We've got an operator who runs about two hundred assembly stations and repairs them with its own fitters. They want a ball screw linear module with 200 mm stroke, and together with similar customers that makes 1,200 a year. Other strokes will follow in smaller numbers. It lies level and carries 40 kg, with the load's centre up to 100 mm above the mounting face and 50 mm off the middle. Top speed is 500 mm/s, and a full stroke should take 0.6 s at most. Positions are taught, so it only has to come back within 0.02 mm. The halls are dry, but dust and dropped screws come from above.

Some things are fixed. The motor is their stock 200 W, 200 V servo: 60 mm flange, 50 mm pilot, four screws on a 70 mm circle, shaft 14 x 30, 100 mm long, 0.64 N m rated and 1.91 peak, 3,000 rpm, 2,500-line encoder, no brake. The beds have pads 120 mm wide, with ten M5 screws from below (two rows 51 apart, 95 pitch) and two 5 mm pins, one round and one diamond, 390 apart on the centre line. Tool plates take six M5, 45 apart along and 130 across. Keep it within 660 long, 170 wide and 90 high, leads aside, and under 10 kg so that one fitter can lift it. The controller wants 24 V signals for home and both ends, and a broken wire must stop the axis. If power drops at full speed, metal must not hit metal.

A pinned module takes an hour to set up again, so screw, bearings, guides and motor should be changeable with it on the bed. Aim for 450 euros to build, without the motor. We have mills, lathes, saws and an assembly room; around us are foundries, moulders, sheet metal shops, extruders, forges, platers, anodisers and the usual bearing and fastener dealers.

**Design reasoning**

## What 40 kg at 500 mm/s asks for

At 3,000 rpm, 500 mm/s needs a lead of 10 mm. A 5 mm lead stops at 250 mm/s. A 20 mm lead would use only half the motor's speed and halve the thrust. At 10 mm, 0.64 N m gives 2π × 0.64 / 0.01 = 402 N. With about 13.5 % lost in nut, seals and bearings, that leaves 347 N rated and 1,040 N peak.

The motor moves 40 kg of load and about 2 kg of carriage. Rotor, screw and coupling have at most 4.4 × 10⁻⁵ kg m², which acts like 17 kg at this lead. That makes 59 kg. At 5 m/s² it needs 295 N, inside the rating, and 200 mm takes 0.4 + 0.1 = 0.5 s.

I check the guides for a stop at peak thrust: 1,040 / 59 = 17.6 m/s², or 705 N on the load, 145 mm above the screw.

## Motor in line, rails beside the screw

**Motor.** Folded back beside the 120 mm base, a 60 mm motor makes at least 180 mm, over the 170 limit. Under or over the base it breaks the 90 mm height. In line, the module is 597 mm long and needs no belt.

**Height.** The motor puts the screw 33 mm above the bed, leaving 3 mm under the motor. Rails on top of a box around the screw would start above the nut flange, which reaches 53 mm even with its flats level. Add 24 for blocks, 10 for the deck and 14 for the cover's room, and the tool face is at 101. I sink the rails beside the screw, with seats at 30 mm. The tool face comes to 78 mm.

**Cover.** Bellows need folded length at both ends and tear. A rigid cover bridges the end plates instead, and the carriage passes under it and rises in a wing on each side. The 130 mm tool pattern already asks for wings there. The price is an open slot about 13 mm high along each side. It lets a finger in, and nut and buffer close with up to 1,040 N of thrust, and harder at speed, so the station needs an interlocked guard, and the instructions that go with each module forbid running it without one.

## Four blocks and a nut between them

Two size 15 rails stand 72 mm apart, with two low blocks each at 62 mm pitch. The stop above gives 102 N m, and the load's weight 50 mm off lengthwise adds 20: (102 + 20) N m / (2 × 0.062 m) = 984 N on a block. Weight and side offset bring it to about 1.25 kN, and the offset also twists the carriage: 705 N × 0.05 m / (2 × 0.062 m) = 284 N sideways. Together that is about 1.5 kN, against a 7.8 kN rating. With one block a rail, each would take 61 N m inside its own 39.8 mm of steel.

The blocks leave 38 mm between them. The nut's housing is 36 wide and part of the carriage extrusion, which saves a bracket and its fitting. Four of the flange's six holes have enough metal behind them for a thread. The blocks are shifted 5 mm away from the flange; centred, they would clear it by 0.6 mm.

The nut's 28 mm body has a 28.5 mm seat. It finds the screw's line before its screws are tightened, so the supports need no matched machining.

Taught positions allow a rolled C7 screw instead of a ground one. A light preload removes the nut's play. One encoder count is 10 mm / 10,000 = 1 µm.

## Thrust at one end, growth at the other

Two 7001 bearings, back to back, hold the screw at the motor end. Thrust runs through a steel block and two 4 mm dowels into the base: 520 N on 4 × 5.5 mm is a mean of 24 MPa in the aluminium. The motor carries none of it. A jaw coupling rated 7.5 N m bridges the 15 mm between the shafts.

At the far end a 6000 bearing floats in its bore. A screw 20 K warmer than its base grows about 0.09 mm; there is 1 mm before its end meets the plate. At the stroke's far end, some 270 mm from the fixed bearings, the same 20 K shifts a taught position by 0.06 mm. The instructions have stations warm up before teaching and work, and the drift left then has to be tested. As a plain 13 mm core on simple supports, the screw has its first critical speed near 10,000 rpm.

## Stopping before metal meets

The limits switch 1 mm past the stroke, 10 mm before the buffers. At 1,040 N the axis stops in 7.4 J / 1,040 N = 7.1 mm, plus 1.5 mm for 3 ms of delay.

With power off, the same 7.4 J goes into a 10 mm polyurethane buffer. At least 5 mm is free before metal meets. I estimate about 3.5 mm of squeeze and up to 5.5 kN, still to be tested.

## Dies for lengths, mills for seats

A 20 mm steel base plate alone would weigh 9 kg. Milling the channel from solid aluminium turns most of an 8 kg billet into chips. A casting die fixes one length. Extrusion dies pay at 1,200 a year and serve the other strokes too.

| Piece | Material | Process and what it asks |
|---|---|---|
| Base | 6063-T6 | extruded, milled, anodised; 0.5 mm stock on seats |
| Carriage | 6063-T6 | extruded, milled, anodised; housing in the section |
| Cover | 6063-T6 | extruded, drilled, anodised; constant section |
| Side strips | PVC | flat profile cut to length, slid into grooves |
| Motor plate, end plate | 6061-T6 | milled from flat bar, anodised |
| Fixed and far support | C45 | milled, blackened; bearing seat and the faces that go with it in one set-up |
| Bearing cap | C45 | turned, then milled; spigot and seal seat in one chucking |
| Buffers | TPU | injection moulded; 1° draft, cored back |
| Flag | mild steel sheet | laser cut, one bend, zinc plated |

The supports are steel because an aluminium bore of 28 mm opens about 0.01 mm more than the bearing over 30 K.

Bought: rails, blocks, screw with nut, bearings, seals, collars, lock nut, coupling, sensors, plugs, clips and fasteners.

## Signals without a moving cable

A steel flag under one wing passes 1.5 mm in front of three flat inductive sensors on the base's T-slot. Slot sensors would lie open to the dust outside the cover and could catch a small screw. Of a 4 mm range, 0.81 × 4 = 3.2 mm is sure on mild steel; a stainless flag would leave about 0.7 × 3.2 = 2.2 mm. Each sensor is slid along the slot until it switches at its place.

The sensors conduct while clear, so a broken wire reads as the flag. At the two limits that stops the axis, as the instructions have the drive set to trip on either overtravel input. Each sensor has a ready-made lead with an M8 plug, held by P-clips. Motor power and encoder leads end in keyed plugs. The motor plate has an earth screw.

## Building it, and opening it on the bed

1. Fit the dowels. Build the fixed support with bearings, cap and buffer, and screw it on from below.
2. Add strips, slot nuts, rails and blocks.
3. Join carriage, nut and screw loosely, set them on the blocks and run the journal into its bearings.
4. Tighten blocks and lock nut. Slide in the far support, then fit its bearing and the end plate.
5. Let the nut centre near the motor end and tighten its upper screws; tighten the lower ones at the far end, then the far support.
6. Fit coupling, motor plate, motor, sensors and cover.

For service, the tool plate and cover come off first. With the end plate and circlip off, the far support slides out endways with its bearing. Once motor, motor plate, coupling hub and lock nut are off too, the carriage is run toward the far end until the screw's journal is clear of its bearings and buffer. Then it is unscrewed from its blocks and lifts out with the screw. Rails, blocks and motor are screwed from above or from the ends.

## Check against the brief

| Target | Verdict |
|---|---|
| 200 mm stroke | met, with 11 mm more to each buffer |
| 40 kg, 100 mm high, 50 mm off | met, about 1.5 kN on the worst block |
| 500 mm/s; stroke in 0.6 s | met by calculation, 0.5 s |
| Return within 0.02 mm | missed while the screw warms, 0.06 mm over 20 K; to be tested once warm; open until the operator says whether stations can warm up first, and if not, the carriage needs a linear scale |
| 660 x 170 x 90 mm | met, 597 x 144 x 78 without leads |
| Under 10 kg | to be weighed; estimate 9 kg |
| Motor, bed and tool plate | met, faces as given |
| Signals, broken wire | met for both limits, with the drive set as above; missed for home by the module alone, where a broken wire reads as home; the instructions have the controller catch it, by stopping the axis when home reports the flag while it is well clear or, on homing, over more travel than the flag's length |
| No metal contact, power off | to be tested |
| Dirt from above | met for screw and guides, though the side slots are open to dust from the side; met for the sensors, which have no slot, and whose 1.5 mm gap to the flag is open below and too narrow for an M3 screw; steel chips that cling to a limit's face can still stop the axis |
| Repair on the bed | met for screw, bearings, guides and motor; the fixed support's block stays in place for all of these, and as it is screwed from below, changing the block itself means taking the module off the bed |
| 450 euros | not costed, and a priced parts list is needed before release; served by the extrusions, the nut housing in the carriage and the C7 screw |

Weak spots I accept, except the crash loads, which stay open:
- The nut's lower screws need a jointed extension.
- The lower plate screws sit 5 mm above the bed and need an L-key.
- A crash at 5.5 kN pulls about 2.8 kN on each of the fixed support's two rear M4 screws and presses its dowels into the base with a mean of 125 MPa. A tall load off the middle puts about 6 kN on a block. All of these need inspection afterwards. The same crash lifts a trailing block with about 4.5 kN, mostly on one M4 rail screw, and the dowels press hardest at the edges of their holes. Neither is shown to hold: both have to be worked out before release, and if they fail, the module needs longer buffers, or larger dowels and rails that take larger screws.
- Without a brake, the module is for level work only.

design.py (build123d, millimetres) builds the pieces and their assembly, and ends with product, the parts list, where each made piece names the folder of its shop programs. Its other words: bodies: what moves as one, the first standing still; joins: how the copies of a body hold; joints: a tree, each at 0 in the pose drawn; stops: copies that meet at the end of a range; couples: gears, screws, belts and cables; cables: drawn only; order: each copy with the way it comes from, and how far; show: about six seconds of the product at work; carries: the load of its use; yearly: how many are made in a year; spec: the ratings, loads, sizes and flows of such a product; aside: pushed off its place meanwhile; drives: what moves each axis; tools: tool points with their payload; unit: two parts of one bought reducer or screw. Part 1 of 2:

FILE: design.py
"""Ball screw linear module, 120 wide, 200 stroke: a 200 W servo in line with a 16 x 10 screw, two size 15 rails."""
import math

from build123d import *


# x runs along the screw from the base's motor end; z = 0 is the base's underside.
AXIS_Z = 33  # height of the screw
LEAD = 10
STROKE = (-91, 109)  # from the carriage's place as drawn; the buffers stand 11 further each way
BREAK = 0.5  # lead-in chamfer of bores and spigots
PITCH = {3: 0.5, 4: 0.7, 5: 0.8, 6: 1, 12: 1}  # metric threads
CLEAR = {3: 3.4, 4: 4.5, 5: 5.5}  # clearance holes
CBORE = {3: 6.2, 4: 8}  # counterbores for ISO 4762 heads
CAP_HEAD = {3: (5.5, 2.5), 4: (7, 3), 5: (8.5, 4)}  # ISO 4762: head and key
SUNK_HEAD = {3: (6.72, 2)}  # ISO 10642: head and key
BUTTON_HEAD = {3: (5.7, 1.65, 2)}  # ISO 7380: head, its height and key
DOWEL_D, DOWEL_L = 4, 10  # ISO 2338
DOWEL_TIGHT, DOWEL_FREE = 3.98, 4.02  # reamed in the base, and in what sits on it
DOWEL_OUT = 4.5  # a dowel stands this far out of the base
REAM_STOCK, DOWEL_LEAD = 0.2, 0.3
DOWEL_SLOT = 0.4  # one dowel of each pair sits in a slot, and only clocks its piece

# Base extrusion
BASE_L, BASE_W = 475, 120
WALL_Y, WALL_TOP, WALL_R = 54, 53.5, 8  # inner face, crown and outer round of the side walls
LEDGE_Z, SEAT_Z, SEAT_Y = 32, 30, 28.5  # ledge beside the rail, rail seat and its inner edge
STEP_Y, STEP_Z = 23, 23  # step below the seat
TROUGH_Y, TROUGH_Z, FLOOR_Z = 17, 13, 5.5  # trough under the nut
STOCK = 0.5  # extruded on faces that are milled: the underside, seats, shoulders and pads
CHAMBER = [(31, 4, 2), (44, 4, 2), (50.5, 10.5, 2), (50.5, 18, 1), (53.5, 20, 1), (53.5, 28, 2), (46, 28, 2), (42, 20, 2), (31, 20, 2)]
SLOT_Z, SLOT_OPEN, SLOT_LIP, SLOT_W, SLOT_DEEP = 11.5, 5.2, 1.8, 8.6, 6.3  # T-slot of the 5 mm series
STRIP_Z, STRIP_OPEN, STRIP_SUNK = 29.5, 17, 2  # window of the side strip
STRIP_W, STRIP_T, STRIP_PLAY = 18.4, 1.2, 0.25  # its edges lie in undercuts
STRIP_L = BASE_L - 1  # room to grow when warm
PORT_HIGH, PORT_LOW, PORT_SLIT, PORT_TAP = (56.5, 45.5), (51, 5), 1.6, 13  # M4 at both ends: the upper in extruded ports, the lower drilled in the solid
PORTS = [(side * y, z) for y, z in (PORT_HIGH, PORT_LOW) for side in (-1, 1)]
END_DOWELS = [(-36, 25), (36, 25)]
MOUNT_Y, MOUNT_PITCH, MOUNT_TAP = 25.5, 95, 12  # M5 fixings in the underside
MOUNTS = [(MOUNT_PITCH * (k + 0.5), side * MOUNT_Y) for k in range(5) for side in (-1, 1)]
LOCATOR_D, LOCATORS = 5, [(70, 0), (460, 0)]  # H7, midway between the rails, for a round and a diamond pin in the machine's bed
POCKET_X, POCKET_Y, POCKET_Z, POCKET_R = (55, 118), 26, 15, 3.5  # seat of the fixed support, and room for its buffer
PAD_Z = 5  # the trough's floor where it is milled
GUIDE_X, GUIDE_W, GUIDE_R = 444, 35, 6  # H8 groove that the far support slides into

# Rails and blocks: size 15, low profile
RAIL_Y, RAIL_X, RAIL_L, RAIL_W, RAIL_H = 36, 80, 390, 15, 12.5
RAIL_PITCH, RAIL_COUNT, RAIL_CBORE, RAIL_SINK = 60, 7, 7.5, 5.3
RAIL_HOLES = [RAIL_X + RAIL_L / 2 + RAIL_PITCH * (k - (RAIL_COUNT - 1) / 2) for k in range(RAIL_COUNT)]
SEAT_HOLES = [(x, side * RAIL_Y) for x in [RAIL_HOLES[0] - RAIL_PITCH, *RAIL_HOLES] for side in (-1, 1)]
BLOCK_H, BLOCK_W, BLOCK_L, BLOCK_STEEL, BLOCK_GAP = 24, 34, 56.8, 39.8, 4.5
BLOCK_HOLES = 26
BLOCK_TAP, BLOCK_NIPPLE = 6, 18.5
BLOCK_PITCH, BLOCK_SHIFT = 62, 5  # the blocks stand back from the nut's flange
BLOCK_FLOAT = 0.5  # the near blocks stand clear of the carriage's shoulder and follow their rail

# Carriage extrusion
CARRIAGE_X, CARRIAGE_L, CARRIAGE_W = 270, 120, 142
TABLE_Z = SEAT_Z + BLOCK_H  # its pads on the blocks
UNDER_Z, DECK_Z, WING_Z, WING_W = 54.5, 64, 78, 12
HUMP_Z, HUMP_TOP, HUMP_FOOT = 68.5, 23, 28
BOSS_Y, BOSS_Z, BOSS_CORNER, BOSS_VOID = 18, 15, 2, 26  # the nut's housing is part of the extrusion
RELIEF_L, RELIEF_Y, RELIEF_Z, RELIEF_R = 9, 20, 56, 4  # the housing ends short, so that the deck runs over the far buffer
LAND_Z = 50  # lower edge of the blocks' shoulder
BLOCK_SCREW_Z = 59.5  # floor of the counterbores
TOOL_PITCH, TOOL_TAP = 45, 12  # tool face: six M5
WING_Y = (CARRIAGE_W - WING_W) / 2
BLOCKS = [(BLOCK_SHIFT + end * BLOCK_PITCH / 2, side * RAIL_Y) for end in (-1, 1) for side in (-1, 1)]
BLOCK_SCREWS = [(x + i * BLOCK_HOLES / 2, y + j * BLOCK_HOLES / 2) for x, y in BLOCKS for i in (-1, 1) for j in (-1, 1)]
TOOL_HOLES = [(k * TOOL_PITCH, side * WING_Y) for side in (-1, 1) for k in (-1, 0, 1)]

# Ball screw 16 x 10 with a DIN 69051 flanged nut
SCREW_D, SCREW_X, SCREW_L = 16, 85, 378  # the shoulder on the fixed side, and the ball thread
JOURNAL_D, JOURNAL_L, JOURNAL_THREAD = 12, 36, 12
STUB_D, STUB_L = 10, 15
TAIL_D, TAIL_FIT, TAIL_L, GROOVE_D, GROOVE_W = 10, 0.005, 11, 9.6, 1.1  # far journal, k5, with its DIN 471 groove
FLANGE_D, FLANGE_T, FLANGE_FLATS, FLANGE_PCD = 48, 10, 40, 38
NUT_D, NUT_L = 27.99, 57  # body 28 g6
NUT_SEAT, NUT_SEAT_L, NUT_TAP = 28.5, 49, 12  # the nut has room to find the screw's line before its flange is tightened
OIL_ANGLE = 157.5  # grease port on the flange's rim
NUT_X = CARRIAGE_X - CARRIAGE_L / 2

# Fixed support with two bearings 7001
FIXED_X, FIXED_L, FIXED_W, FIXED_TOP, FIXED_CORNER = 59, 21.2, 50, 53, 3
TONGUE_W, TONGUE_Z = 33, 6.5  # it reaches down into the trough
BEARING_D, BEARING_W, BEARING_SEAT, FIXED_WALL = 28, 8, 28.01, 4  # H7 seat
SEAL_D, SEAL_W = 24, 3
FOOT_Y, FOOT_PITCH, FOOT_SINK, FOOT_TAP = 21, 12, 4.5, 11  # four M4 from below
FEET = [(FIXED_L / 2 + end * FOOT_PITCH / 2, side * FOOT_Y) for end in (-1, 1) for side in (-1, 1)]
FOOT_DOWELS = [(FIXED_L / 2, side * FOOT_Y) for side in (-1, 1)]
CAP_T, CAP_SPIGOT, CAP_BORE, CAP_PCD, CAP_SINK, CAP_TAP = 7, 27.96, 18, 37, 4.2, 9
CAP_GAP = 0.8  # the flange stands off, so that the spigot clamps the outer rings
SPIGOT_L = FIXED_L + CAP_GAP - FIXED_WALL - 2 * BEARING_W
SEAL_SEAT_L = SPIGOT_L + SEAL_W
SPACER_D, SPACER_BORE, SPACER_L, SPACER_EDGE = 16, 12.02, 6, 0.3  # bearing collars, on which the seals run
LOCK_D, LOCK_L, LOCK_FLATS, LOCK_FLATS_L, LOCK_NOSE = 22, 8, 19, 5.5, 17  # bearing lock nut RN12
BEARING_X, CAP_X = FIXED_X + FIXED_WALL, FIXED_X + FIXED_L + CAP_GAP

# Far support with a bearing 6000
FAR_L, FAR_W, FAR_TOP = 24, 33, 51
FAR_FOOT_W, FAR_FOOT_Z, FAR_WAIST_Z = GUIDE_W - 0.1, 14, 18  # its foot slides in the base's groove
FAR_BEARING_D, FAR_SEAT, FAR_WALL, FAR_BORE = 26, 26.02, 10, 18  # the outer ring floats in its seat
FAR_SCREW_Y, FAR_SCREW_Z, FAR_TAP = 10, 14, 11.5  # two M4 through the end plate, in reach with the module on its bed
FAR_SCREWS = [(side * FAR_SCREW_Y, FAR_SCREW_Z) for side in (-1, 1)]
FAR_X = BASE_L - FAR_L

# Buffers: each is struck by a flat face and gives 5 before metal meets; the full load, coasting at full speed, squeezes it 3.5 at most
BUFFER_T, BUFFER_BORE, DRAFT = 10, 20, 1
BUFFER_WEB, BUFFER_TAP = 3, 7  # under the button heads
NEAR_BUFFER_D = 50
HEAD_ROOM = 9.4  # four holes in it take the heads of the nut's screws
FAR_BUFFER_D, FAR_BUFFER_FLATS = 43, 36
NEAR_BUFFER_PITCH, FAR_BUFFER_PITCH = 37, 30  # two M3 each
CORE_RIB, CORE_R, CORE_DEEP = 2.2, 0.6, 6.5  # cored from behind
NEAR_CORE_WALL, NEAR_RIBS, FAR_CORE_WALL, FAR_RIBS = 2.3, (0, 45, 135), 2.8, (25, 155)

# End plates and cover
PLATE_T, PLATE_SINK = 11, 5
PLATE_LIFT = 0.2  # only the base bears on the machine's bed
NECK_R = 3  # inside corners of the outline
COVER_Y, COVER_SEAT_Z, COVER_TOP, LIP_T = 55.5, 69, 76, 1.5
PLATE_TOP = [(COVER_Y, 66.5, 0.5), (53, 66.5, NECK_R), (50.5, COVER_SEAT_Z, 1), (31.5, COVER_SEAT_Z, 3), (27, 73.5, 3)]
COVER_OUTER = [(COVER_Y, 71, 3), (34, 73, NECK_R), (31.5, COVER_TOP, 2)]
COVER_INNER = [(28, 74, 1), (33, COVER_SEAT_Z, 0.5), (51.1, COVER_SEAT_Z, 0.5), (53.3, 66.8, 0.5), (COVER_Y, 66.8, 0.5)]
COVER_GAP = 0.5  # between its sawn end and the lip
COVER_L = BASE_L + 2 * PLATE_T - LIP_T - COVER_GAP
COVER_HOLE_Y, COVER_HOLE_END, COVER_SCREW_Z, COVER_TAP = 41, 5.5, 72, 8
COVER_HOLES = [(x, side * COVER_HOLE_Y) for x in (COVER_HOLE_END, COVER_L + COVER_GAP - COVER_HOLE_END) for side in (-1, 1)]
EARTH_Z, EARTH_TAP = 34, 8  # M4 in the motor plate's far edge

# Servo motor, 60 flange
MOTOR_W, MOTOR_L, MOTOR_FLANGE, MOTOR_FLUTE, MOTOR_BACK = 60, 95, 7, 20.5, 5
MOTOR_BOSS_D, MOTOR_BOSS_L = 33, 5
MOTOR_PCD, PILOT_D, PILOT_L, PILOT_SEAT = 70, 50, 3, 50.02  # H7 seat
SHAFT_D, SHAFT_L = 14, 30
OUTLET_X, OUTLET_L, OUTLET_Y, OUTLET_H = -58, 22, 45, 20
STATOR_D, ROTOR_D, STACK_X, STACK_L = 50, 27, -20, 42
MOTOR_BEARING_D, MOTOR_BEARING_W, MOTOR_BEARINGS, ENCODER_X = 28, 8, (-10, -78), -90

# Jaw coupling with clamp hubs
HUB_D, HUB_L, JAW_L, JAW_GAP, JAW_BORE = 30, 11, 10, 13, 12
HUB_SLIT, HUB_SCREW_R, HUB_SCREW_SEAT = 1, 11, 3
COUPLING_X = (SHAFT_L - PLATE_T + SCREW_X - JOURNAL_L - STUB_L) / 2

# Sensors, flag and connections on the far side
SHEET_T, SHEET_R, SHEET_CORNER = 1.9, 2, 2
FLAG_L, FLAG_IN, FLAG_OUT, FLAG_LOW, FLAG_HOLE_Y, FLAG_PITCH, FLAG_TAP = 48, 59, 73, 21, 63.5, 30, 8
FLAG_HOLES = [(end * FLAG_PITCH / 2, FLAG_HOLE_Y) for end in (-1, 1)]
SENSOR_PITCH, SENSOR_EAR, SENSOR_EAR_W, SENSOR_W, SENSOR_H = 19, 3, 7, 12, 28
SENSOR_GAP = 1.5  # the flag passes this far in front of the sensors, which are sure to 3.2 on mild steel
SENSOR_OUT = FLAG_OUT - SHEET_T - SENSOR_GAP - BASE_W / 2
SENSOR_LEAD = (-SENSOR_W / 2, 8, -4)  # where the lead leaves the sensor's side, clear of the screws' heads
TRIP, HOME_PITCH = 1, 32  # the limits switch this far past the stroke, 10 before the buffers; full load at full speed stops in 7.2, and 1.5 of delay
SENSORS = [CARRIAGE_X + STROKE[0] - FLAG_L / 2 - TRIP, CARRIAGE_X + STROKE[0] - FLAG_L / 2 - TRIP + HOME_PITCH, CARRIAGE_X + STROKE[1] + FLAG_L / 2 + TRIP]
CLIPS, CLIP_REACH, CLIP_T, LEAD_D = (230, 330), -8, 1.2, 3  # for the far limit's lead, below the slot
BUNDLE_X, BUNDLE_REACH, BUNDLE_D = 95, 10, 6.5  # the clip that grips all three leads, above the slot
LEAD_PLUGS, LEAD_PLUG_D, LEAD_PLUG_L = [(70, 85), (59, 85), (48, 85)], 10, 32  # moulded M8 plugs
PLUG_X, PLUG_L, POWER_PLUG, ENCODER_PLUG = 18, 24, (68, 10), (83, 14)  # place across, and size
TOOTH_T, RING_T, RING_REACH, RING_BARREL = 0.8, 0.75, 17, 3.3
SIDE_Y = BASE_W / 2

LOW = (Align.CENTER, Align.CENTER, Align.MIN)
HIGH = (Align.CENTER, Align.CENTER, Align.MAX)


def polar(diameter, angles):
    return [(diameter / 2 * math.cos(math.radians(a)), diameter / 2 * math.sin(math.radians(a))) for a in angles]


DIAGONALS = (45, 135, 225, 315)
NUT_SCREWS, CAP_SCREWS, MOTOR_SCREWS = polar(FLANGE_PCD, DIAGONALS), polar(CAP_PCD, DIAGONALS), polar(MOTOR_PCD, DIAGONALS)
NEAR_BUFFER_SCREWS, FAR_BUFFER_SCREWS = polar(NEAR_BUFFER_PITCH, (0, 180)), polar(FAR_BUFFER_PITCH, (90, 270))


def facing(way, *points):
    """Places whose z axis points along way."""
    return [Plane(origin=point, z_dir=way).location for point in points]


def both(half):
    """Corners (u, v, radius) on the +u side, followed by their mirror images."""
    return [*half, *[(-u, v, r) for u, v, r in reversed(half)]]


def outline(corners):
    """A face through corners (u, v, radius)."""
    with BuildSketch() as face:
        Polygon(*[(u, v) for u, v, _ in corners], align=None)
        for u, v, radius in corners:
            if radius:
                fillet(face.vertices().sort_by_distance((u, v, 0))[0], radius)
    return face.sketch


def flatted(diameter, wide, high):
    """A disc between flats."""
    with BuildSketch() as face:
        Circle(diameter / 2)
        Rectangle(wide, high, mode=Mode.INTERSECT)
    return face.sketch


def drilled_depth(d, depth):
    """Full depth of the tap drill under a blind thread."""
    return depth + 3 * PITCH[d]


def tapped(d, depth):
    """A blind thread at the current places."""
    Hole(d / 2, depth)
    Hole((d - PITCH[d]) / 2, drilled_depth(d, depth))


def dowel_hole(d, depth, room=1):
    """A reamed blind hole with its lead-in, and chip room below."""
    CounterSinkHole(d / 2, d / 2 + DOWEL_LEAD, depth, 90)
    Hole(round(d - REAM_STOCK, 1) / 2, depth + room)


def seat(d, depth):
    """A bore with its lead-in."""
    CounterSinkHole(d / 2, d / 2 + BREAK, depth, 90)


def shoulders(bottom, radius):
    """The outside of the base, which the end plates follow."""
    return outline(both([(SIDE_Y, bottom, radius), (SIDE_Y, WALL_TOP, WALL_R)]))


def base_section():
    shoulder = RAIL_Y + RAIL_W / 2 - STOCK
    channel = [(TROUGH_Y, FLOOR_Z, 0), (TROUGH_Y, TROUGH_Z, 2), (STEP_Y, STEP_Z, 0.4), (SEAT_Y, STEP_Z, 0.4), (SEAT_Y, SEAT_Z + STOCK, 0.4),
               (shoulder, SEAT_Z + STOCK, 0), (shoulder, LEDGE_Z, 0), (WALL_Y, LEDGE_Z, 0.5), (WALL_Y, WALL_TOP + 1, 0)]
    with BuildSketch() as cuts:
        add(outline(CHAMBER))
        with Locations((SIDE_Y, SLOT_Z)):
            Rectangle(2 * SLOT_DEEP - 2, SLOT_OPEN)
        with Locations((SIDE_Y - (SLOT_LIP + SLOT_DEEP) / 2, SLOT_Z)):
            RectangleRounded(SLOT_DEEP - SLOT_LIP, SLOT_W, 0.4)
        with Locations((SIDE_Y, STRIP_Z)):
            Rectangle(2 * STRIP_SUNK + STRIP_T, STRIP_OPEN)
        with Locations((SIDE_Y - STRIP_SUNK - STRIP_T / 2 - STRIP_PLAY, STRIP_Z)):
            RectangleRounded(STRIP_T + 2 * STRIP_PLAY, STRIP_W + 2 * STRIP_PLAY, 0.4)
        with Locations(PORT_HIGH):
            Circle((4 - PITCH[4]) / 2)
            Rectangle(4, PORT_SLIT, align=(Align.MAX, Align.CENTER))
        mirror(about=Plane.YZ)
    with BuildSketch() as section:
        add(shoulders(-STOCK, 2 * STOCK))
        add(outline(both(channel)), mode=Mode.SUBTRACT)
        add(cuts.sketch, mode=Mode.SUBTRACT)
        fillet(section.vertices().group_by(Axis.Y)[-1], 0.5)
    return section.sketch


def pocket_plan(half_width):
    with BuildSketch() as plan:
        with Locations((sum(POCKET_X) / 2, 0)):
            RectangleRounded(POCKET_X[1] - POCKET_X[0], 2 * half_width, POCKET_R)
    return plan.sketch


def guide_plan():
    """The far support's groove, which runs out at the base's end."""
    return outline([(GUIDE_X, -GUIDE_W / 2, GUIDE_R), (BASE_L + GUIDE_R, -GUIDE_W / 2, 0), (BASE_L + GUIDE_R, GUIDE_W / 2, 0), (GUIDE_X, GUIDE_W / 2, GUIDE_R)])


def make_base():
    with BuildPart() as base:
        extrude(Plane.YZ * base_section(), amount=BASE_L, dir=(1, 0, 0))
        with Locations((BASE_L / 2, 0, 0)):  # mounting face: milled first, and the datum of all seats
            Box(BASE_L, BASE_W, STOCK, align=HIGH, mode=Mode.SUBTRACT)
        with Locations((BASE_L / 2, 0, SEAT_Z)):  # rail seats: each rail lies against a shoulder, and the two are parallel within 0.02
            Box(BASE_L, 2 * RAIL_Y + RAIL_W, LEDGE_Z - SEAT_Z, align=LOW, mode=Mode.SUBTRACT)
        extrude(Plane.XY.offset(POCKET_Z) * pocket_plan(POCKET_Y), amount=STEP_Z - POCKET_Z, dir=(0, 0, 1), mode=Mode.SUBTRACT)
        extrude(Plane.XY.offset(PAD_Z) * pocket_plan(TROUGH_Y), amount=FLOOR_Z - PAD_Z, dir=(0, 0, 1), mode=Mode.SUBTRACT)
        extrude(Plane.XY.offset(PAD_Z) * guide_plan(), amount=STEP_Z - PAD_Z, dir=(0, 0, 1), mode=Mode.SUBTRACT)
        with Locations(*[(x, y, SEAT_Z) for x, y in SEAT_HOLES]):  # M4, through into the chambers
            Hole(4 / 2, SEAT_Z - CHAMBER[-1][1] + 1)
        with Locations(*[(FIXED_X + x, y, POCKET_Z) for x, y in FOOT_DOWELS]):
            dowel_hole(DOWEL_TIGHT, DOWEL_L - DOWEL_OUT)
        with Locations(*facing((0, 0, -1), *[(x, y, 0) for x, y in LOCATORS])):
            CounterSinkHole(LOCATOR_D / 2, LOCATOR_D / 2 + DOWEL_LEAD, PAD_Z, 90)
        with Locations(*facing((0, 0, -1), *[(FIXED_X + x, y, 0) for x, y in FEET])):
            CounterBoreHole(CLEAR[4] / 2, CBORE[4] / 2, FOOT_SINK, POCKET_Z)
        with Locations(*facing((0, 0, -1), *[(x, y, 0) for x, y in MOUNTS])):
            tapped(5, MOUNT_TAP)
        with Locations(*facing((0, 0, -1), *[(x, y, 0) for x, y in MOUNTS[:2]])):
            Hole((5 - PITCH[5]) / 2, STEP_Z + 1)
        for x, way in ((0, -1), (BASE_L, 1)):
            with Locations(*facing((way, 0, 0), *[(x, y, z) for y, z in PORTS])):
                tapped(4, PORT_TAP)
            with Locations(*facing((way, 0, 0), *[(x, y, z) for y, z in END_DOWELS])):
                dowel_hole(DOWEL_TIGHT, DOWEL_L - DOWEL_OUT, 0.5)
    return base.part


def strip_section():
    return outline(both([(STRIP_T / 2, -STRIP_W / 2, 0.4), (STRIP_T / 2, STRIP_W / 2, 0.4)]))


def make_side_strip():
    with BuildPart() as strip:
        extrude(Plane.YZ * strip_section(), amount=STRIP_L, dir=(1, 0, 0))
    return strip.part


def plate_section(top):
    """The base's outside, with a neck that rises to the given top."""
    with BuildSketch() as section:
        add(shoulders(PLATE_LIFT, 0.5))
        add(outline(both([(COVER_Y, LEDGE_Z, 0), *top])))
        fillet([v for v in section.vertices() if abs(abs(v.X) - COVER_Y) < 0.01 and LEDGE_Z < v.Y < WALL_TOP], NECK_R)
    return section.sketch


def plate_holes(way):
    """Screws, dowels and cover threads of a plate whose inner face is x = 0 and whose outer face looks along way."""
    with Locations(*facing((way, 0, 0), *[(way * PLATE_T, y, z) for y, z in PORTS])):
        CounterBoreHole(CLEAR[4] / 2, CBORE[4] / 2, PLATE_SINK, PLATE_T)
    with Locations(*[(way * (PLATE_T - PLATE_SINK / 2), side * (PORT_HIGH[0] + CBORE[4] / 2), PORT_HIGH[1]) for side in (-1, 1)]):
        Box(PLATE_SINK, CBORE[4], CBORE[4], mode=Mode.SUBTRACT)  # the upper counterbores run out square, with no feather edge
    with Locations(*facing((-way, 0, 0), *[(0, y, z) for y, z in END_DOWELS])):
        dowel_hole(DOWEL_FREE, DOWEL_OUT + 0.5)
    with BuildSketch() as slot:
        with Locations(END_DOWELS[0]):
            SlotCenterToCenter(DOWEL_SLOT, DOWEL_FREE)
    extrude(Plane.YZ * slot.sketch, amount=DOWEL_OUT + 0.5, dir=(way, 0, 0), mode=Mode.SUBTRACT)
    with Locations(*[(cover_hole_x(way), side * COVER_HOLE_Y, COVER_SEAT_Z) for side in (-1, 1)]):
        tapped(3, COVER_TAP)


def cover_hole_x(way):
    return way * (PLATE_T - COVER_HOLE_END - (LIP_T if way > 0 else 0))


def make_motor_plate():
    with BuildPart() as plate:
        extrude(Plane.YZ * plate_section(PLATE_TOP), amount=PLATE_T, dir=(-1, 0, 0))
        plate_holes(-1)
        with Locations(*facing((-1, 0, 0), (-PLATE_T, 0, AXIS_Z))):  # 60 mm servo flange: pilot 50, four M4 on a 70 circle
            seat(PILOT_SEAT, PLATE_T)
        with Locations(*facing((-1, 0, 0), *[(-PLATE_T, y, AXIS_Z + z) for y, z in MOTOR_SCREWS])):
            Hole(4 / 2, PLATE_T)
        with Locations(*facing((0, 1, 0), (-PLATE_T / 2, SIDE_Y, EARTH_Z))):
            tapped(4, EARTH_TAP)
    return plate.part


def make_end_plate():
    with BuildPart() as plate:
        extrude(Plane.YZ * plate_section(PLATE_TOP), amount=PLATE_T - LIP_T, dir=(1, 0, 0))
        extrude(Plane.YZ.offset(PLATE_T) * plate_section(COVER_OUTER), amount=LIP_T, dir=(-1, 0, 0))  # the lip hides the cover's cut end
        plate_holes(1)
        with Locations(*facing((1, 0, 0), *[(PLATE_T, y, z) for y, z in FAR_SCREWS])):
            CounterBoreHole(CLEAR[4] / 2, CBORE[4] / 2, PLATE_SINK, PLATE_T)
    return plate.part


def cover_section():
    return outline(both([*COVER_INNER, *COVER_OUTER]))


def make_cover():
    with BuildPart() as cover:
        extrude(Plane.YZ * cover_section(), amount=COVER_L, dir=(1, 0, 0))
        with Locations(*[(x, y, COVER_SCREW_Z + 1) for x, y in COVER_HOLES]):
            CounterSinkHole(CLEAR[3] / 2, SUNK_HEAD[3][0] / 2 + 1, COVER_TOP - COVER_SEAT_Z, 90)
    return cover.part


def carriage_section():
    land, pad, wing = RAIL_Y - BLOCK_W / 2 + STOCK, RAIL_Y + BLOCK_W / 2, CARRIAGE_W / 2
    half = [(BOSS_Y - BOSS_CORNER, BOSS_Z, 1), (BOSS_Y, BOSS_Z + BOSS_CORNER, 1), (BOSS_Y, LAND_Z - 1.5, 1), (land, LAND_Z, 0), (land, TABLE_Z - STOCK, 0),
            (pad - 1, TABLE_Z - STOCK, 0), (pad, UNDER_Z, 0), (wing, UNDER_Z, 0.4), (wing, WING_Z + STOCK, 0.4), (wing - WING_W, WING_Z + STOCK, 0.4),
            (wing - WING_W, DECK_Z, 0.5), (HUMP_FOOT, DECK_Z, 1), (HUMP_TOP, HUMP_Z, 1)]
    with BuildSketch() as section:
        add(outline(both(half)))
        with Locations((0, AXIS_Z)):
            Circle(BOSS_VOID / 2, mode=Mode.SUBTRACT)
    return section.sketch


def relief_section():
    return outline(both([(RELIEF_Y, 0, RELIEF_R), (RELIEF_Y, RELIEF_Z, RELIEF_R)]))


def make_carriage():
    with BuildPart() as carriage:
        extrude(Plane.YZ.offset(-CARRIAGE_L / 2) * carriage_section(), amount=CARRIAGE_L, dir=(1, 0, 0))
        with Locations((0, 0, WING_Z)):  # tool face
            Box(CARRIAGE_L, CARRIAGE_W, STOCK, align=LOW, mode=Mode.SUBTRACT)
        with Locations((0, RAIL_Y + 1, TABLE_Z), (0, -RAIL_Y - 1 + BLOCK_FLOAT, TABLE_Z)):  # pads: the far shoulder is the datum
            Box(CARRIAGE_L, BLOCK_W + 2, TABLE_Z - LAND_Z + 2, align=HIGH, mode=Mode.SUBTRACT)
        extrude(Plane.YZ.offset(CARRIAGE_L / 2) * relief_section(), amount=RELIEF_L, dir=(-1, 0, 0), mode=Mode.SUBTRACT)
        with Locations(*[(x, y, HUMP_Z) for x, y in BLOCK_SCREWS]):
            CounterBoreHole(CLEAR[4] / 2, CBORE[4] / 2, HUMP_Z - BLOCK_SCREW_Z, HUMP_Z - TABLE_Z)
        with Locations(*[(x, y, WING_Z) for x, y in TOOL_HOLES]):
            tapped(5, TOOL_TAP)
        with Locations(*facing((0, 0, -1), *[(x, y, UNDER_Z) for x, y in FLAG_HOLES])):
            tapped(3, FLAG_TAP)
        with Locations(*facing((-1, 0, 0), (-CARRIAGE_L / 2, 0, AXIS_Z))):  # DIN 69051 nut: body 28, M5 on a 38 circle
            seat(NUT_SEAT, NUT_SEAT_L)
        with Locations(*facing((-1, 0, 0), *[(-CARRIAGE_L / 2, y, AXIS_Z + z) for y, z in NUT_SCREWS])):
            tapped(5, NUT_TAP)
    return carriage.part


def fixed_section():
    return outline(both([(FIXED_W / 2, TONGUE_Z, 0), (FIXED_W / 2, FIXED_TOP, FIXED_CORNER)]))


def make_fixed_support():
    with BuildPart() as support:
        extrude(Plane.YZ * fixed_section(), amount=FIXED_L, dir=(1, 0, 0))
        with Locations(*[(FIXED_L / 2, side * (TONGUE_W + FIXED_W) / 2, POCKET_Z) for side in (-1, 1)]):  # its feet
            Box(FIXED_L, FIXED_W, POCKET_Z, align=HIGH, mode=Mode.SUBTRACT)
        with Locations(*facing((1, 0, 0), (FIXED_L, 0, AXIS_Z))):  # two bearings 7001 against the front wall
            seat(BEARING_SEAT, FIXED_L - FIXED_WALL)
        with Locations(*facing((-1, 0, 0), (0, 0, AXIS_Z))):
            seat(SEAL_D, FIXED_L)
        with Locations(*facing((1, 0, 0), *[(FIXED_L, y, AXIS_Z + z) for y, z in CAP_SCREWS])):
            tapped(4, CAP_TAP)
        with Locations(*facing((0, 0, -1), *[(x, y, POCKET_Z) for x, y in FEET])):
            tapped(4, FOOT_TAP)
        with Locations(*facing((0, 0, -1), *[(x, y, POCKET_Z) for x, y in FOOT_DOWELS])):
            dowel_hole(DOWEL_FREE, DOWEL_OUT + 1)
        with BuildSketch(Plane.XY.offset(POCKET_Z)):  # the slot lies across the screw, so both dowels take thrust
            with Locations(FOOT_DOWELS[0]):
                SlotCenterToCenter(DOWEL_SLOT, DOWEL_FREE, rotation=90)
        extrude(amount=DOWEL_OUT + 1, mode=Mode.SUBTRACT)
    return support.part


def make_bearing_cap():
    with BuildPart() as cap:
        extrude(flatted(FLANGE_D, FLANGE_D + 1, FLANGE_FLATS), amount=CAP_T)
        Cylinder(CAP_SPIGOT / 2, SPIGOT_L, align=HIGH)
        chamfer(cap.edges().group_by(Axis.Z)[0], SPACER_EDGE)
        Hole(CAP_BORE / 2)
        with Locations(*facing((0, 0, -1), (0, 0, -SPIGOT_L))):
            seat(SEAL_D, SEAL_SEAT_L)
        with Locations(*[(x, y, CAP_T) for x, y in CAP_SCREWS]):
            CounterBoreHole(CLEAR[4] / 2, RAIL_CBORE / 2, CAP_SINK)
        with Locations(*NEAR_BUFFER_SCREWS):
            Hole(3 / 2)
    return cap.part


def far_section():
    return outline(both([(FAR_FOOT_W / 2, PAD_Z, 0.8), (FAR_FOOT_W / 2, FAR_FOOT_Z, 2), (FAR_W / 2, FAR_WAIST_Z, 10), (FAR_W / 2, FAR_TOP, 0.8)]))


def make_far_support():
    with BuildPart() as support:
        extrude(Plane.YZ * far_section(), amount=FAR_L, dir=(1, 0, 0))
        chamfer(support.faces().sort_by(Axis.X)[0].edges(), BREAK)  # leads it into the groove
        with Locations(*facing((1, 0, 0), (FAR_L, 0, AXIS_Z))):  # bearing 6000
            seat(FAR_SEAT, FAR_L - FAR_WALL)
            Hole(FAR_BORE / 2)
        with Locations(*facing((-1, 0, 0), *[(0, y, AXIS_Z + z) for y, z in FAR_BUFFER_SCREWS])):
            tapped(3, BUFFER_TAP)
        with Locations(*facing((1, 0, 0), *[(FAR_L, y, z) for y, z in FAR_SCREWS])):
            tapped(4, FAR_TAP)
    return support.part


def cores(section, screws, heads, wall, ribs):
    """The pockets in a buffer's back, between its holes and ribs at the given angles."""
    with BuildPart() as pockets:
        with BuildSketch() as plan:
            add(section)
            offset(amount=-wall)
            Circle(BUFFER_BORE / 2 + wall, mode=Mode.SUBTRACT)
            with Locations(*screws):
                Circle(CBORE[3] / 2 + wall, mode=Mode.SUBTRACT)
            for spot in heads:
                with Locations(spot):
                    Circle(HEAD_ROOM / 2 + wall, mode=Mode.SUBTRACT)
            for angle in ribs:
                Rectangle(FLANGE_D, CORE_RIB, rotation=angle, mode=Mode.SUBTRACT)
            offset(amount=-CORE_R)
            offset(amount=CORE_R)
        extrude(plan.sketch, amount=CORE_DEEP, dir=(0, 0, 1), taper=DRAFT)
    return pockets.part


def buffer(section, screws, heads, wall, ribs):
    """A moulded pad on z = 0 with sunk screws, and holes for the heads that come toward it."""
    with BuildPart() as pad:
        extrude(section, amount=BUFFER_T, taper=DRAFT)
        with BuildSketch():
            Circle(BUFFER_BORE / 2)
            with Locations(*screws):
                Circle(CLEAR[3] / 2)
            for spot in heads:
                with Locations(spot):
                    Circle(HEAD_ROOM / 2)
        extrude(amount=BUFFER_T, taper=-DRAFT, mode=Mode.SUBTRACT)
        with BuildSketch(Plane.XY.offset(BUFFER_WEB)):
            with Locations(*screws):
                Circle(CBORE[3] / 2)
        extrude(amount=BUFFER_T - BUFFER_WEB, taper=-DRAFT, mode=Mode.SUBTRACT)
        add(cores(section, screws, heads, wall, ribs), mode=Mode.SUBTRACT)
    return pad.part


def near_pad():
    return flatted(NEAR_BUFFER_D, NEAR_BUFFER_D + 1, FLANGE_FLATS), NEAR_BUFFER_SCREWS, NUT_SCREWS, NEAR_CORE_WALL, NEAR_RIBS


def far_pad():
    return flatted(FAR_BUFFER_D, FAR_BUFFER_FLATS, FAR_BUFFER_D + 1), FAR_BUFFER_SCREWS, (), FAR_CORE_WALL, FAR_RIBS


def make_near_buffer():
    return buffer(*near_pad())


def make_far_buffer():
    return buffer(*far_pad())


def angle_section(leg, drop):
    """Sheet bent square: the outer corner is the origin, one leg runs to -u and the other to -v."""
    return outline([(0, 0, SHEET_R + SHEET_T), (-leg, 0, 0), (-leg, -SHEET_T, 0), (-SHEET_T, -SHEET_T, SHEET_R), (-SHEET_T, -drop, 0), (0, -drop, 0)])


def make_flag():
    with BuildPart() as flag:
        extrude(Plane.YZ * angle_section(FLAG_OUT - FLAG_IN, UNDER_Z - FLAG_LOW), amount=FLAG_L / 2, both=True)
        fillet(flag.edges().filter_by(Axis.Y).group_by(Axis.Z)[0], SHEET_CORNER)
        fillet(flag.edges().filter_by(Axis.Z).group_by(Axis.Y)[0], SHEET_CORNER)
        with Locations(*[(x, y - FLAG_OUT) for x, y in FLAG_HOLES]):
            Hole(CLEAR[3] / 2, 2 * SHEET_T)
    return flag.part


# Bought parts
def rail_section(play):
    w, h = RAIL_W / 2 + play, RAIL_H + play
    return outline(both([(w, 0, 0), (w, 4, 0), (w - 1.8, 5.8, 0), (w - 1.8, 8, 0), (w, 9.8, 0), (w, h - 0.8, 0), (w - 0.8, h, 0)]))


def make_rail():
    with BuildPart() as rail:
        extrude(Plane.YZ * rail_section(0), amount=RAIL_L, dir=(1, 0, 0))
        with Locations(*[(x - RAIL_X, 0, RAIL_H) for x in RAIL_HOLES]):
            CounterBoreHole(CLEAR[4] / 2, RAIL_CBORE / 2, RAIL_SINK)
    return rail.part


BLOCK_THREADS = [(i * BLOCK_HOLES / 2, j * BLOCK_HOLES / 2) for i in (-1, 1) for j in (-1, 1)]


def make_guide_block():
    with BuildPart() as block:
        with Locations((0, 0, BLOCK_GAP)):
            Box(BLOCK_STEEL, BLOCK_W, BLOCK_H - BLOCK_GAP, align=LOW)
            chamfer(block.edges().filter_by(Axis.X).group_by(Axis.Z)[-1], BREAK)
            Box(BLOCK_L, BLOCK_W - 1, BLOCK_H - BLOCK_GAP - 1, align=LOW)  # return caps and wipers
        extrude(Plane.YZ * rail_section(0.05), amount=BLOCK_L, both=True, mode=Mode.SUBTRACT)
        with Locations(*[(x, y, BLOCK_H) for x, y in BLOCK_THREADS]):
            Hole(4 / 2, BLOCK_TAP)
        with Locations(*facing((1, 0, 0), (BLOCK_L / 2, 0, BLOCK_NIPPLE))):
            Hole(4 / 2, BLOCK_TAP)
    return block.part


def make_block_nipple():
    with BuildPart() as nipple:
        Cylinder(4 / 2, 4, align=HIGH)
        with BuildSketch():
            RegularPolygon(5 / 2, 6, major_radius=False)
        extrude(amount=2)
        with BuildSketch(Plane.XZ):
            Polygon((0, 2), (1.5, 2), (1.5, 3), (2.2, 3.8), (2.2, 4.6), (1.2, 5.7), (0, 5.7), align=None)
        revolve(axis=Axis.Z)
        Hole(0.6)
    return nipple.part


def make_nut_nipple():
    with BuildPart() as nipple:
        Cylinder(6 / 2, 5, align=HIGH)
        with BuildSketch():
            RegularPolygon(7 / 2, 6, major_radius=False)
        extrude(amount=3)
        with Locations((0, 0, 3)):
            CounterSinkHole(0.8, 2.5, 8, 120)
    return nipple.part


def make_ball_screw():
    with BuildPart() as screw:
        Cylinder(SCREW_D / 2, SCREW_L, align=LOW)
        chamfer(screw.edges().filter_by(GeomType.CIRCLE), BREAK)
        Cylinder(JOURNAL_D / 2, JOURNAL_L, align=HIGH)
        chamfer(screw.edges().group_by(Axis.Z)[0], BREAK)
        Cylinder(STUB_D / 2, JOURNAL_L + STUB_L, align=HIGH)
        Cylinder((TAIL_D + TAIL_FIT) / 2, SCREW_L + TAIL_L, align=LOW)
        ends = screw.edges().filter_by(GeomType.CIRCLE).sort_by(Axis.Z)
        chamfer([ends[0], ends[-1]], BREAK)
        with BuildSketch(Plane.XY.offset(SCREW_L + BEARING_W)):  # circlip groove
            Circle(TAIL_D)
            Circle(GROOVE_D / 2, mode=Mode.SUBTRACT)
        extrude(amount=GROOVE_W, mode=Mode.SUBTRACT)
        with BuildSketch(Plane.XY.offset(JOURNAL_THREAD - JOURNAL_L)):  # run-out of the lock nut's thread
            Circle(JOURNAL_D)
            Circle(JOURNAL_D / 2 - 0.7, mode=Mode.SUBTRACT)
        extrude(amount=1.5, mode=Mode.SUBTRACT)
    return screw.part


OIL_WAY = polar(2, [OIL_ANGLE])[0]
OIL_R = FLANGE_D / 2 - 0.5  # spot face of the grease port


def make_ball_nut():
    with BuildPart() as nut:
        extrude(flatted(FLANGE_D, FLANGE_D + 1, FLANGE_FLATS), amount=-FLANGE_T)
        with Locations(*polar(FLANGE_PCD, (0, 180, *DIAGONALS))):
            Hole(CLEAR[5] / 2)
        Cylinder(NUT_D / 2, NUT_L - FLANGE_T, align=LOW)
        chamfer(nut.edges().group_by(Axis.Z)[-1], 0.8)
        Hole(SCREW_D / 2 + 0.05)
        with Locations((0, 0, -FLANGE_T), (0, 0, NUT_L - FLANGE_T)):  # wipers, set back
            Hole(SCREW_D / 2 + 3, 1)
        with Locations(*facing((*OIL_WAY, 0), (OIL_R * OIL_WAY[0], OIL_R * OIL_WAY[1], -FLANGE_T / 2))):
            CounterBoreHole(6 / 2, 4.3, 0.01, 6)
            Hole(1, OIL_R - SCREW_D / 2 + 1)
        with Locations(*facing((0, 1, 0), (0, FLANGE_FLATS / 2, -FLANGE_T / 2))):  # the wiper's pin
            Hole(1.5, 4)
    return nut.part


def make_inner_ring(bore):
    with BuildPart() as ring:
        Cylinder(bore / 2 + 2.55, BEARING_W, align=LOW)
        Hole(bore / 2)
        chamfer(ring.edges().filter_by(GeomType.CIRCLE).group_by(SortBy.RADIUS)[0], 0.3)
    return ring.part


def make_outer_ring(bore, outside):
    with BuildPart() as ring:
        Cylinder(outside / 2, BEARING_W, align=LOW)
        chamfer(ring.edges().filter_by(GeomType.CIRCLE), 0.3)
        Hole(bore / 2 + 2.85)
        with Locations((0, 0, 0), (0, 0, BEARING_W)):  # balls and cage lie behind the ring's faces
            Hole(outside / 2 - 2.3, 0.3)
    return ring.part


def make_spacer():
    with BuildPart() as spacer:
        Cylinder(SPACER_D / 2, SPACER_L, align=LOW)
        Hole(SPACER_BORE / 2)
        chamfer(spacer.edges().filter_by(GeomType.CIRCLE), SPACER_EDGE)
    return spacer.part


def make_lock_nut():
    with BuildPart() as nut:
        with BuildSketch():
            Circle(LOCK_D / 2)
            Rectangle(LOCK_FLATS, LOCK_FLATS, rotation=45, mode=Mode.INTERSECT)
        extrude(amount=LOCK_FLATS_L)
        Cylinder(LOCK_NOSE / 2, LOCK_L, align=LOW)
        chamfer(nut.edges().group_by(Axis.Z)[-1], SPACER_EDGE)
        Hole(JOURNAL_D / 2)
        with Locations(*facing((0, 1, 0), (0, LOCK_D / 2, LOCK_FLATS_L / 2))):
            Hole(3 / 2, LOCK_D / 2)
    return nut.part


def make_lip_seal():
    inner, outer = SPACER_D / 2, SEAL_D / 2
    with BuildPart() as seal:
        with BuildSketch(Plane.XZ):
            Polygon((outer, 0), (outer, SEAL_W - 0.3), (outer - 0.3, SEAL_W), (outer - 1.2, SEAL_W), (outer - 1.2, 1), (inner + 1.6, 1), (inner + 0.7, 2.6), (inner, 2.3), (inner, 2), (inner + 1, 0), align=None)
        revolve(axis=Axis.Z)
    return seal.part


def make_circlip():
    inner = GROOVE_D / 2
    with BuildPart() as ring:
        with BuildSketch():
            with Locations((0, 0.36)):
                Circle(inner + 1.44)
            with Locations((-2.7, -0.6 * inner), (2.7, -0.6 * inner)):
                Rectangle(3, inner + 3.3, align=(Align.CENTER, Align.MAX))
            Circle(inner + 3.3, mode=Mode.INTERSECT)
            Circle(inner, mode=Mode.SUBTRACT)
            Rectangle(2.4, 2 * GROOVE_D, align=(Align.CENTER, Align.MAX), mode=Mode.SUBTRACT)
            with Locations((-2.7, -6), (2.7, -6)):
                Circle(0.75, mode=Mode.SUBTRACT)
        extrude(amount=1)
    return ring.part


def sectors(middles, angle):
    """Wedges of the coupling's cross-section about the given angles."""
    with BuildSketch() as face:
        for middle in middles:
            Polygon((0, 0), *polar(2 * HUB_D, (middle - angle / 2, middle + angle / 2)), align=None)
        Circle(JAW_BORE / 2 - 1, mode=Mode.SUBTRACT)
        Circle(HUB_D / 2, mode=Mode.INTERSECT)
    return face.sketch


def make_hub(bore):
    """The jaws point to +z from the hub's face; the middle of the coupling is the origin."""
    with BuildPart() as hub:
        extrude(Plane.XY.offset(-JAW_GAP / 2) * sectors((45, 225), 45), amount=(JAW_GAP + JAW_L) / 2, dir=(0, 0, 1))
        Hole(SHAFT_D / 2 + 0.5)
        with Locations((0, 0, -JAW_GAP / 2)):
            Cylinder(HUB_D / 2, HUB_L, align=HIGH)
        with Locations(*facing((0, 0, -1), (0, 0, -JAW_GAP / 2 - HUB_L))):
            seat(bore, HUB_L)
        Box(HUB_D, HUB_SLIT, 3 * HUB_D, align=(Align.MIN, Align.CENTER, Align.CENTER), mode=Mode.SUBTRACT)
        with Locations(*facing((0, 1, 0), (HUB_SCREW_R, HUB_D / 2, -(JAW_GAP + HUB_L) / 2))):
            CounterBoreHole(CLEAR[3] / 2, 2.9, HUB_D / 2 - HUB_SCREW_SEAT, HUB_D / 2)
            Hole(3 / 2)
    return hub.part


def make_spider():
    with BuildPart() as spider:
        extrude(sectors((0, 90, 180, 270), 45), amount=JAW_L / 2, both=True)
        Cylinder(SHAFT_D / 2 + 0.3, JAW_L)
        Hole(JAW_BORE / 2 - 1.5)
        with Locations(*polar(2 * HUB_SCREW_R, (90, 270))):  # pips set the gap between the hubs
            Cylinder(1.5, JAW_GAP)
    return spider.part


def make_motor_case():
    half = MOTOR_W / 2
    with BuildPart() as case:
        with BuildSketch():
            RectangleRounded(MOTOR_W, MOTOR_W, 2)
        extrude(amount=-MOTOR_L)
        with BuildSketch(Plane.XY.offset(-MOTOR_FLANGE)):  # flutes for the screws
            with GridLocations(2 * MOTOR_FLUTE + half, 2 * MOTOR_FLUTE + half, 2, 2):
                RectangleRounded(half, half, 4.5)
        extrude(amount=-MOTOR_L, mode=Mode.SUBTRACT)
        with BuildSketch(Plane.XY.offset(MOTOR_BACK - MOTOR_L)):  # seam of the rear cover
            Rectangle(MOTOR_W + 2, MOTOR_W + 2)
            Rectangle(MOTOR_W - 0.4, MOTOR_W - 0.4, mode=Mode.SUBTRACT)
        extrude(amount=0.3, mode=Mode.SUBTRACT)
        Cylinder(PILOT_D / 2, PILOT_L, align=LOW)
        chamfer(case.edges().group_by(Axis.Z)[-1], BREAK)
        Cylinder(MOTOR_BOSS_D / 2, MOTOR_L + MOTOR_BOSS_L, align=HIGH)
        with BuildSketch(Plane.XZ):  # outlet of the leads
            with Locations((OUTLET_Y - half / 2, OUTLET_X)):
                RectangleRounded(half, OUTLET_L, 2.5)
        extrude(amount=OUTLET_H / 2, both=True)
        with Locations(*MOTOR_SCREWS):
            Hole(CLEAR[4] / 2)
        with BuildSketch(Plane.XZ):  # rooms of the bearings, the stator and the encoder
            front, rear = MOTOR_BEARINGS
            Polygon((0, PILOT_L), (SHAFT_D / 2 + 0.3, PILOT_L), (SHAFT_D / 2 + 0.3, front + MOTOR_BEARING_W), (MOTOR_BEARING_D / 2, front + MOTOR_BEARING_W), (MOTOR_BEARING_D / 2, front),
                    (STATOR_D / 2, front), (STATOR_D / 2, rear + MOTOR_BEARING_W), (MOTOR_BEARING_D / 2, rear + MOTOR_BEARING_W), (MOTOR_BEARING_D / 2, rear), (SHAFT_D / 2 + 2, rear),
                    (SHAFT_D / 2 + 2, rear - 2), (STATOR_D / 2 - 2, rear - 2), (STATOR_D / 2 - 2, 2 - MOTOR_L), (0, 2 - MOTOR_L), align=None)
        revolve(axis=Axis.Z, mode=Mode.SUBTRACT)
    return case.part


def make_motor_stator():
    with BuildPart() as stator:
        with Locations((0, 0, STACK_X - STACK_L / 2)):
            Cylinder(STATOR_D / 2, STACK_L)
            Cylinder(STATOR_D / 2 - 3, STACK_L + 12)  # end windings
        Hole(ROTOR_D / 2 + 0.5)
    return stator.part


def make_motor_rotor():
    with BuildPart() as rotor:
        Cylinder(SHAFT_D / 2, SHAFT_L, align=LOW)
        chamfer(rotor.edges().group_by(Axis.Z)[-1], BREAK)
        Cylinder(SHAFT_D / 2, -ENCODER_X - 3, align=HIGH)
        with Locations((0, 0, STACK_X)):
            Cylinder(ROTOR_D / 2, STACK_L, align=HIGH)
        with Locations((0, 0, ENCODER_X + 3)):  # code disc
            Cylinder(MOTOR_BOSS_D / 2, 1, align=LOW)
    return rotor.part


def make_motor_bearing():
    with BuildPart() as bearing:
        Cylinder(MOTOR_BEARING_D / 2, MOTOR_BEARING_W, align=LOW)
        Hole(SHAFT_D / 2 + 0.02)
    return bearing.part


def make_motor_encoder():
    with BuildPart() as board:
        with Locations((0, 0, ENCODER_X)):
            Cylinder(STATOR_D / 2 - 2, 1.6, align=HIGH)
            with Locations((MOTOR_BOSS_D / 2 - 3, 0)):  # reading head
                Box(7, 9, 2.2, align=LOW)
    return board.part


def make_sensor():
    """Its outer face senses the flag, above the screws."""
    with BuildPart() as sensor:
        with BuildSketch(Plane.XZ):
            SlotCenterToCenter(SENSOR_PITCH, SENSOR_EAR_W)
            with GridLocations(SENSOR_PITCH, 1, 2, 1):
                Circle(CLEAR[3] / 2, mode=Mode.SUBTRACT)
        extrude(amount=-SENSOR_EAR)
        with Locations((0, SENSOR_OUT / 2, -6)):
            Box(SENSOR_W, SENSOR_OUT, SENSOR_H, align=LOW)
    return sensor.part


def make_slot_nut():
    with BuildPart() as nut:
        extrude(Plane.YZ.offset(-4) * outline(both([(2.7, -3.7, 0), (4, -2.4, 0), (4, 0, 0), (2.4, 0, 0), (2.4, 0.8, 0)])), amount=11.5, dir=(1, 0, 0))
        with Locations((5.9, 0, -3.5)):
            Sphere(1)  # sprung ball
        Hole(3 / 2)
    return nut.part


def make_cable_clip(d, reach):
    """A P-clip for a lead or bundle of diameter d, whose loop lies reach above its screw."""
    with BuildPart() as clip:
        with BuildSketch(Plane.YZ):
            with Locations((CLIP_T, (reach - math.copysign(4, reach)) / 2)):
                Rectangle(2 * CLIP_T, abs(reach) + 4)
            with Locations((d / 2 + CLIP_T, reach)):
                Circle(d / 2 + CLIP_T)
                Circle(d / 2, mode=Mode.SUBTRACT)
        extrude(amount=4, both=True)
        with Locations(*facing((0, 1, 0), (0, 0, 0))):
            Hole(CLEAR[3] / 2)
    return clip.part


def make_lead_plug():
    """M8, coding A: the lead enters at z = 0."""
    grip, ring, pins = LEAD_PLUG_D / 2, LEAD_PLUG_L - 6.5, polar(3.4, (0, 90, 180))
    with BuildPart() as plug:
        with BuildSketch(Plane.XZ):  # bend sleeve, body, knurled ring and thread
            Polygon((0, 0), (LEAD_D / 2 + 1, 0), (grip - 1.5, 8), (grip - 0.5, 9), (grip - 0.5, ring - 6), (grip, ring - 5.5), (grip, ring - 0.5), (grip - 0.5, ring),
                    (8 / 2, ring), (8 / 2, LEAD_PLUG_L), (0, LEAD_PLUG_L), align=None)
        revolve(axis=Axis.Z)
        with BuildSketch(Plane.XY.offset(LEAD_PLUG_L)):  # the pins' pattern keys it
            Circle(2.8)
            with Locations(*pins):
                Circle(0.5, mode=Mode.SUBTRACT)
        extrude(amount=ring - LEAD_PLUG_L, mode=Mode.SUBTRACT)
    return plug.part


def make_plug(size, rows):
    with BuildPart() as plug:
        with BuildSketch(Plane.YZ):
            with Locations((0, size / 2)):
                RectangleRounded(size, size, 1)
            with Locations((0, size)):  # latch, which also keys it
                Rectangle(3, 3)
        extrude(amount=PLUG_L)
        with BuildSketch(Plane.YZ.offset(PLUG_L)):
            with Locations((0, size / 2)):
                with GridLocations(4.14, 4.14, rows, rows):
                    Rectangle(3.2, 3.2)
        extrude(amount=-PLUG_L / 2, mode=Mode.SUBTRACT)
    return plug.part


def make_ring_terminal():
    with BuildPart() as terminal:
        with BuildSketch():
            Circle(4)
            Rectangle(7, 2.8, align=(Align.MIN, Align.CENTER))
            Circle(2.15, mode=Mode.SUBTRACT)
        extrude(amount=RING_T)
        with BuildSketch(Plane.YZ.offset(6.5)):
            with Locations((0, RING_BARREL / 2)):
                Circle(RING_BARREL / 2 + 0.5)
                Circle(1, mode=Mode.SUBTRACT)
        extrude(amount=RING_REACH - 6.5)
    return terminal.part


def make_tooth_washer():
    with BuildPart() as washer:
        with BuildSketch():
            Circle(4)
            with PolarLocations(4, 10):
                Rectangle(1.6, 0.7, mode=Mode.SUBTRACT)
            Circle(2.15, mode=Mode.SUBTRACT)
        extrude(amount=TOOTH_T)
    return washer.part

def hex_socket(top, key, depth):
    with BuildSketch(Plane.XY.offset(top)) as hexagon:
        RegularPolygon(key / 2, 6, major_radius=False)
    extrude(Plane.XY.offset(top) * hexagon.sketch_local, amount=-depth, mode=Mode.SUBTRACT)


def make_cap_screw(d, length):
    head, key = CAP_HEAD[d]
    with BuildPart() as screw:
        Cylinder(head / 2, d, align=LOW)
        Cylinder(d / 2, length, align=HIGH)
        chamfer(screw.edges().group_by(Axis.Z)[-1], d / 12)
        chamfer(screw.edges().group_by(Axis.Z)[0], d / 8)
        hex_socket(d, key, 0.55 * d)
    return screw.part


def make_sunk_screw(d, length):
    head, key = SUNK_HEAD[d]
    with BuildPart() as screw:
        Cone(d / 2, head / 2, (head - d) / 2, align=HIGH)
        Cylinder(d / 2, length, align=HIGH)
        chamfer(screw.edges().group_by(Axis.Z)[0], d / 10)
        hex_socket(0, key, 0.44 * d)
    return screw.part


def make_button_screw(d, length):
    head, high, key = BUTTON_HEAD[d]
    with BuildPart() as screw:
        with BuildSketch(Plane.XZ):
            with BuildLine():
                Polyline((0.4 * d, high), (0, high), (0, 0), (head / 2, 0), (head / 2, 0.15 * high))
                RadiusArc((0.4 * d, high), (head / 2, 0.15 * high), d)
            make_face()
        revolve(axis=Axis.Z)
        Cylinder(d / 2, length, align=HIGH)
        chamfer(screw.edges().group_by(Axis.Z)[0], d / 8)
        hex_socket(high, key, 0.35 * d)
    return screw.part


def make_set_screw():
    with BuildPart() as screw:
        Cylinder(3 / 2, 4, align=HIGH)
        Cylinder(1, (LOCK_D - JOURNAL_D) / 2, align=HIGH)  # brass tip
        hex_socket(0, 1.5, 1.6)
    return screw.part


def make_dowel():
    with BuildPart() as pin:
        Cylinder(DOWEL_D / 2, DOWEL_L, align=LOW)
        chamfer(pin.edges().filter_by(GeomType.CIRCLE), 0.4)
    return pin.part


def on_axis(x, way=1):
    """A place on the screw's axis: z along it, y up."""
    return Plane(origin=(x, 0, AXIS_Z), x_dir=(0, way, 0), z_dir=(way, 0, 0)).location


def in_slot(x, way):
    return Plane(origin=(x, SIDE_Y - SLOT_LIP, SLOT_Z), x_dir=(way, 0, 0), z_dir=(0, 1, 0)).location


UP, DOWN, FORE, AFT, FAR = (0, 0, 1), (0, 0, -1), (1, 0, 0), (-1, 0, 0), (0, 1, 0)
SENSOR_SCREWS = [(x + end * SENSOR_PITCH / 2, end) for x in SENSORS for end in (-1, 1)]
SLOT_NUTS = [*[(x, -end) for x, end in SENSOR_SCREWS], *[(x, 1) for x in (*CLIPS, BUNDLE_X)]]
LOCK_X = BEARING_X - SPACER_L - LOCK_L
TRAVEL = (CAP_X + CAP_T + BUFFER_T - (NUT_X - FLANGE_T), FAR_X - BUFFER_T - (CARRIAGE_X + CARRIAGE_L / 2 - RELIEF_L))  # from buffer to buffer

if __name__ == "__main__":
    strip, rail, block, block_nipple = make_side_strip(), make_rail(), make_guide_block(), make_block_nipple()
    spacer, seal, dowel, sensor, slot_nut = make_spacer(), make_lip_seal(), make_dowel(), make_sensor(), make_slot_nut()
    inner_ring, outer_ring, motor_bearing = make_inner_ring(JOURNAL_D), make_outer_ring(JOURNAL_D, BEARING_D), make_motor_bearing()
    m3x8, m3x10, m5x20 = make_cap_screw(3, 8), make_cap_screw(3, 10), make_cap_screw(5, 20)
    m4x8, m4x10, m4x16, m4x20 = (make_cap_screw(4, length) for length in (8, 10, 16, 20))
    sunk_m3, button_m3 = make_sunk_screw(3, 10), make_button_screw(3, 8)
    lead_plug, clip = make_lead_plug(), make_cable_clip(LEAD_D, CLIP_REACH)
    motor = on_axis(-PLATE_T)
    blocks = [Location((CARRIAGE_X + x, y, SEAT_Z), (0, 0, 0 if x > BLOCK_SHIFT else 180)) for x, y in BLOCKS]
    hub_screw = facing(FAR, (HUB_SCREW_R, HUB_SCREW_SEAT, -(JAW_GAP + HUB_L) / 2))[0]
    earth = Plane(origin=(-PLATE_T / 2, SIDE_Y, EARTH_Z), x_dir=DOWN, z_dir=FAR)
    assembly = Compound(children=[
        Location((0, 0, 0)) * make_base(),  # Base-1
        *[Location(((BASE_L - STRIP_L) / 2, side * (SIDE_Y - STRIP_SUNK - STRIP_T / 2 - STRIP_PLAY), STRIP_Z)) * strip for side in (-1, 1)],  # Side strip
        Location((0, 0, 0)) * make_motor_plate(),  # Motor plate-1
        Location((BASE_L, 0, 0)) * make_end_plate(),  # End plate-1
        Location((-PLATE_T, 0, 0)) * make_cover(),  # Cover-1
        Location((CARRIAGE_X, 0, 0)) * make_carriage(),  # Carriage-1
        Location((FIXED_X, 0, 0)) * make_fixed_support(),  # Fixed support-1
        on_axis(CAP_X) * make_bearing_cap(),  # Bearing cap-1
        *[on_axis(x) * spacer for x in (BEARING_X - SPACER_L, SCREW_X - SPACER_L)],  # Spacer
        on_axis(LOCK_X) * make_lock_nut(),  # Lock nut-1
        Location((FAR_X, 0, 0)) * make_far_support(),  # Far support-1
        on_axis(CAP_X + CAP_T) * make_near_buffer(),  # Near buffer-1
        on_axis(FAR_X, -1) * make_far_buffer(),  # Far buffer-1
        Location((CARRIAGE_X, FLAG_OUT, UNDER_Z)) * make_flag(),  # Flag-1
        *[Location((RAIL_X, side * RAIL_Y, SEAT_Z)) * rail for side in (-1, 1)],  # Rail
        *[place * block for place in blocks],  # Guide block
        *[place * facing(FORE, (BLOCK_L / 2, 0, BLOCK_NIPPLE))[0] * block_nipple for place in blocks],  # Block nipple
        on_axis(SCREW_X) * make_ball_screw(),  # Ball screw-1
        on_axis(NUT_X) * make_ball_nut(),  # Ball nut-1
        on_axis(NUT_X) * Plane(origin=(OIL_R * OIL_WAY[0], OIL_R * OIL_WAY[1], -FLANGE_T / 2), x_dir=UP, z_dir=(*OIL_WAY, 0)).location * make_nut_nipple(),  # Nut nipple-1
        *[on_axis(BEARING_X + k * BEARING_W) * inner_ring for k in (0, 1)],  # Fixed bearing inner ring
        *[on_axis(BEARING_X + k * BEARING_W) * outer_ring for k in (0, 1)],  # Fixed bearing outer ring
        on_axis(SCREW_X + SCREW_L) * make_inner_ring(TAIL_D),  # Far bearing inner ring-1
        on_axis(SCREW_X + SCREW_L) * make_outer_ring(TAIL_D, FAR_BEARING_D),  # Far bearing outer ring-1
        on_axis(SCREW_X + SCREW_L + BEARING_W) * make_circlip(),  # Circlip-1
        *[place * seal for place in (on_axis(FIXED_X), on_axis(CAP_X + SEAL_W, -1))],  # Lip seal
        facing(UP, (LOCK_X + LOCK_FLATS_L / 2, 0, AXIS_Z + LOCK_D / 2))[0] * make_set_screw(),  # Set screw-1
        on_axis(COUPLING_X) * make_hub(SHAFT_D),  # Motor hub-1
        on_axis(COUPLING_X, -1) * make_hub(STUB_D),  # Screw hub-1
        on_axis(COUPLING_X) * make_spider(),  # Spider-1
        *[on_axis(COUPLING_X, way) * hub_screw * m3x10 for way in (1, -1)],  # Hub screw
        motor * make_motor_case(),  # Motor case-1
        motor * make_motor_stator(),  # Motor stator-1
        motor * make_motor_rotor(),  # Motor rotor-1
        *[motor * Location((0, 0, z)) * motor_bearing for z in MOTOR_BEARINGS],  # Motor bearing
        motor * make_motor_encoder(),  # Motor encoder-1
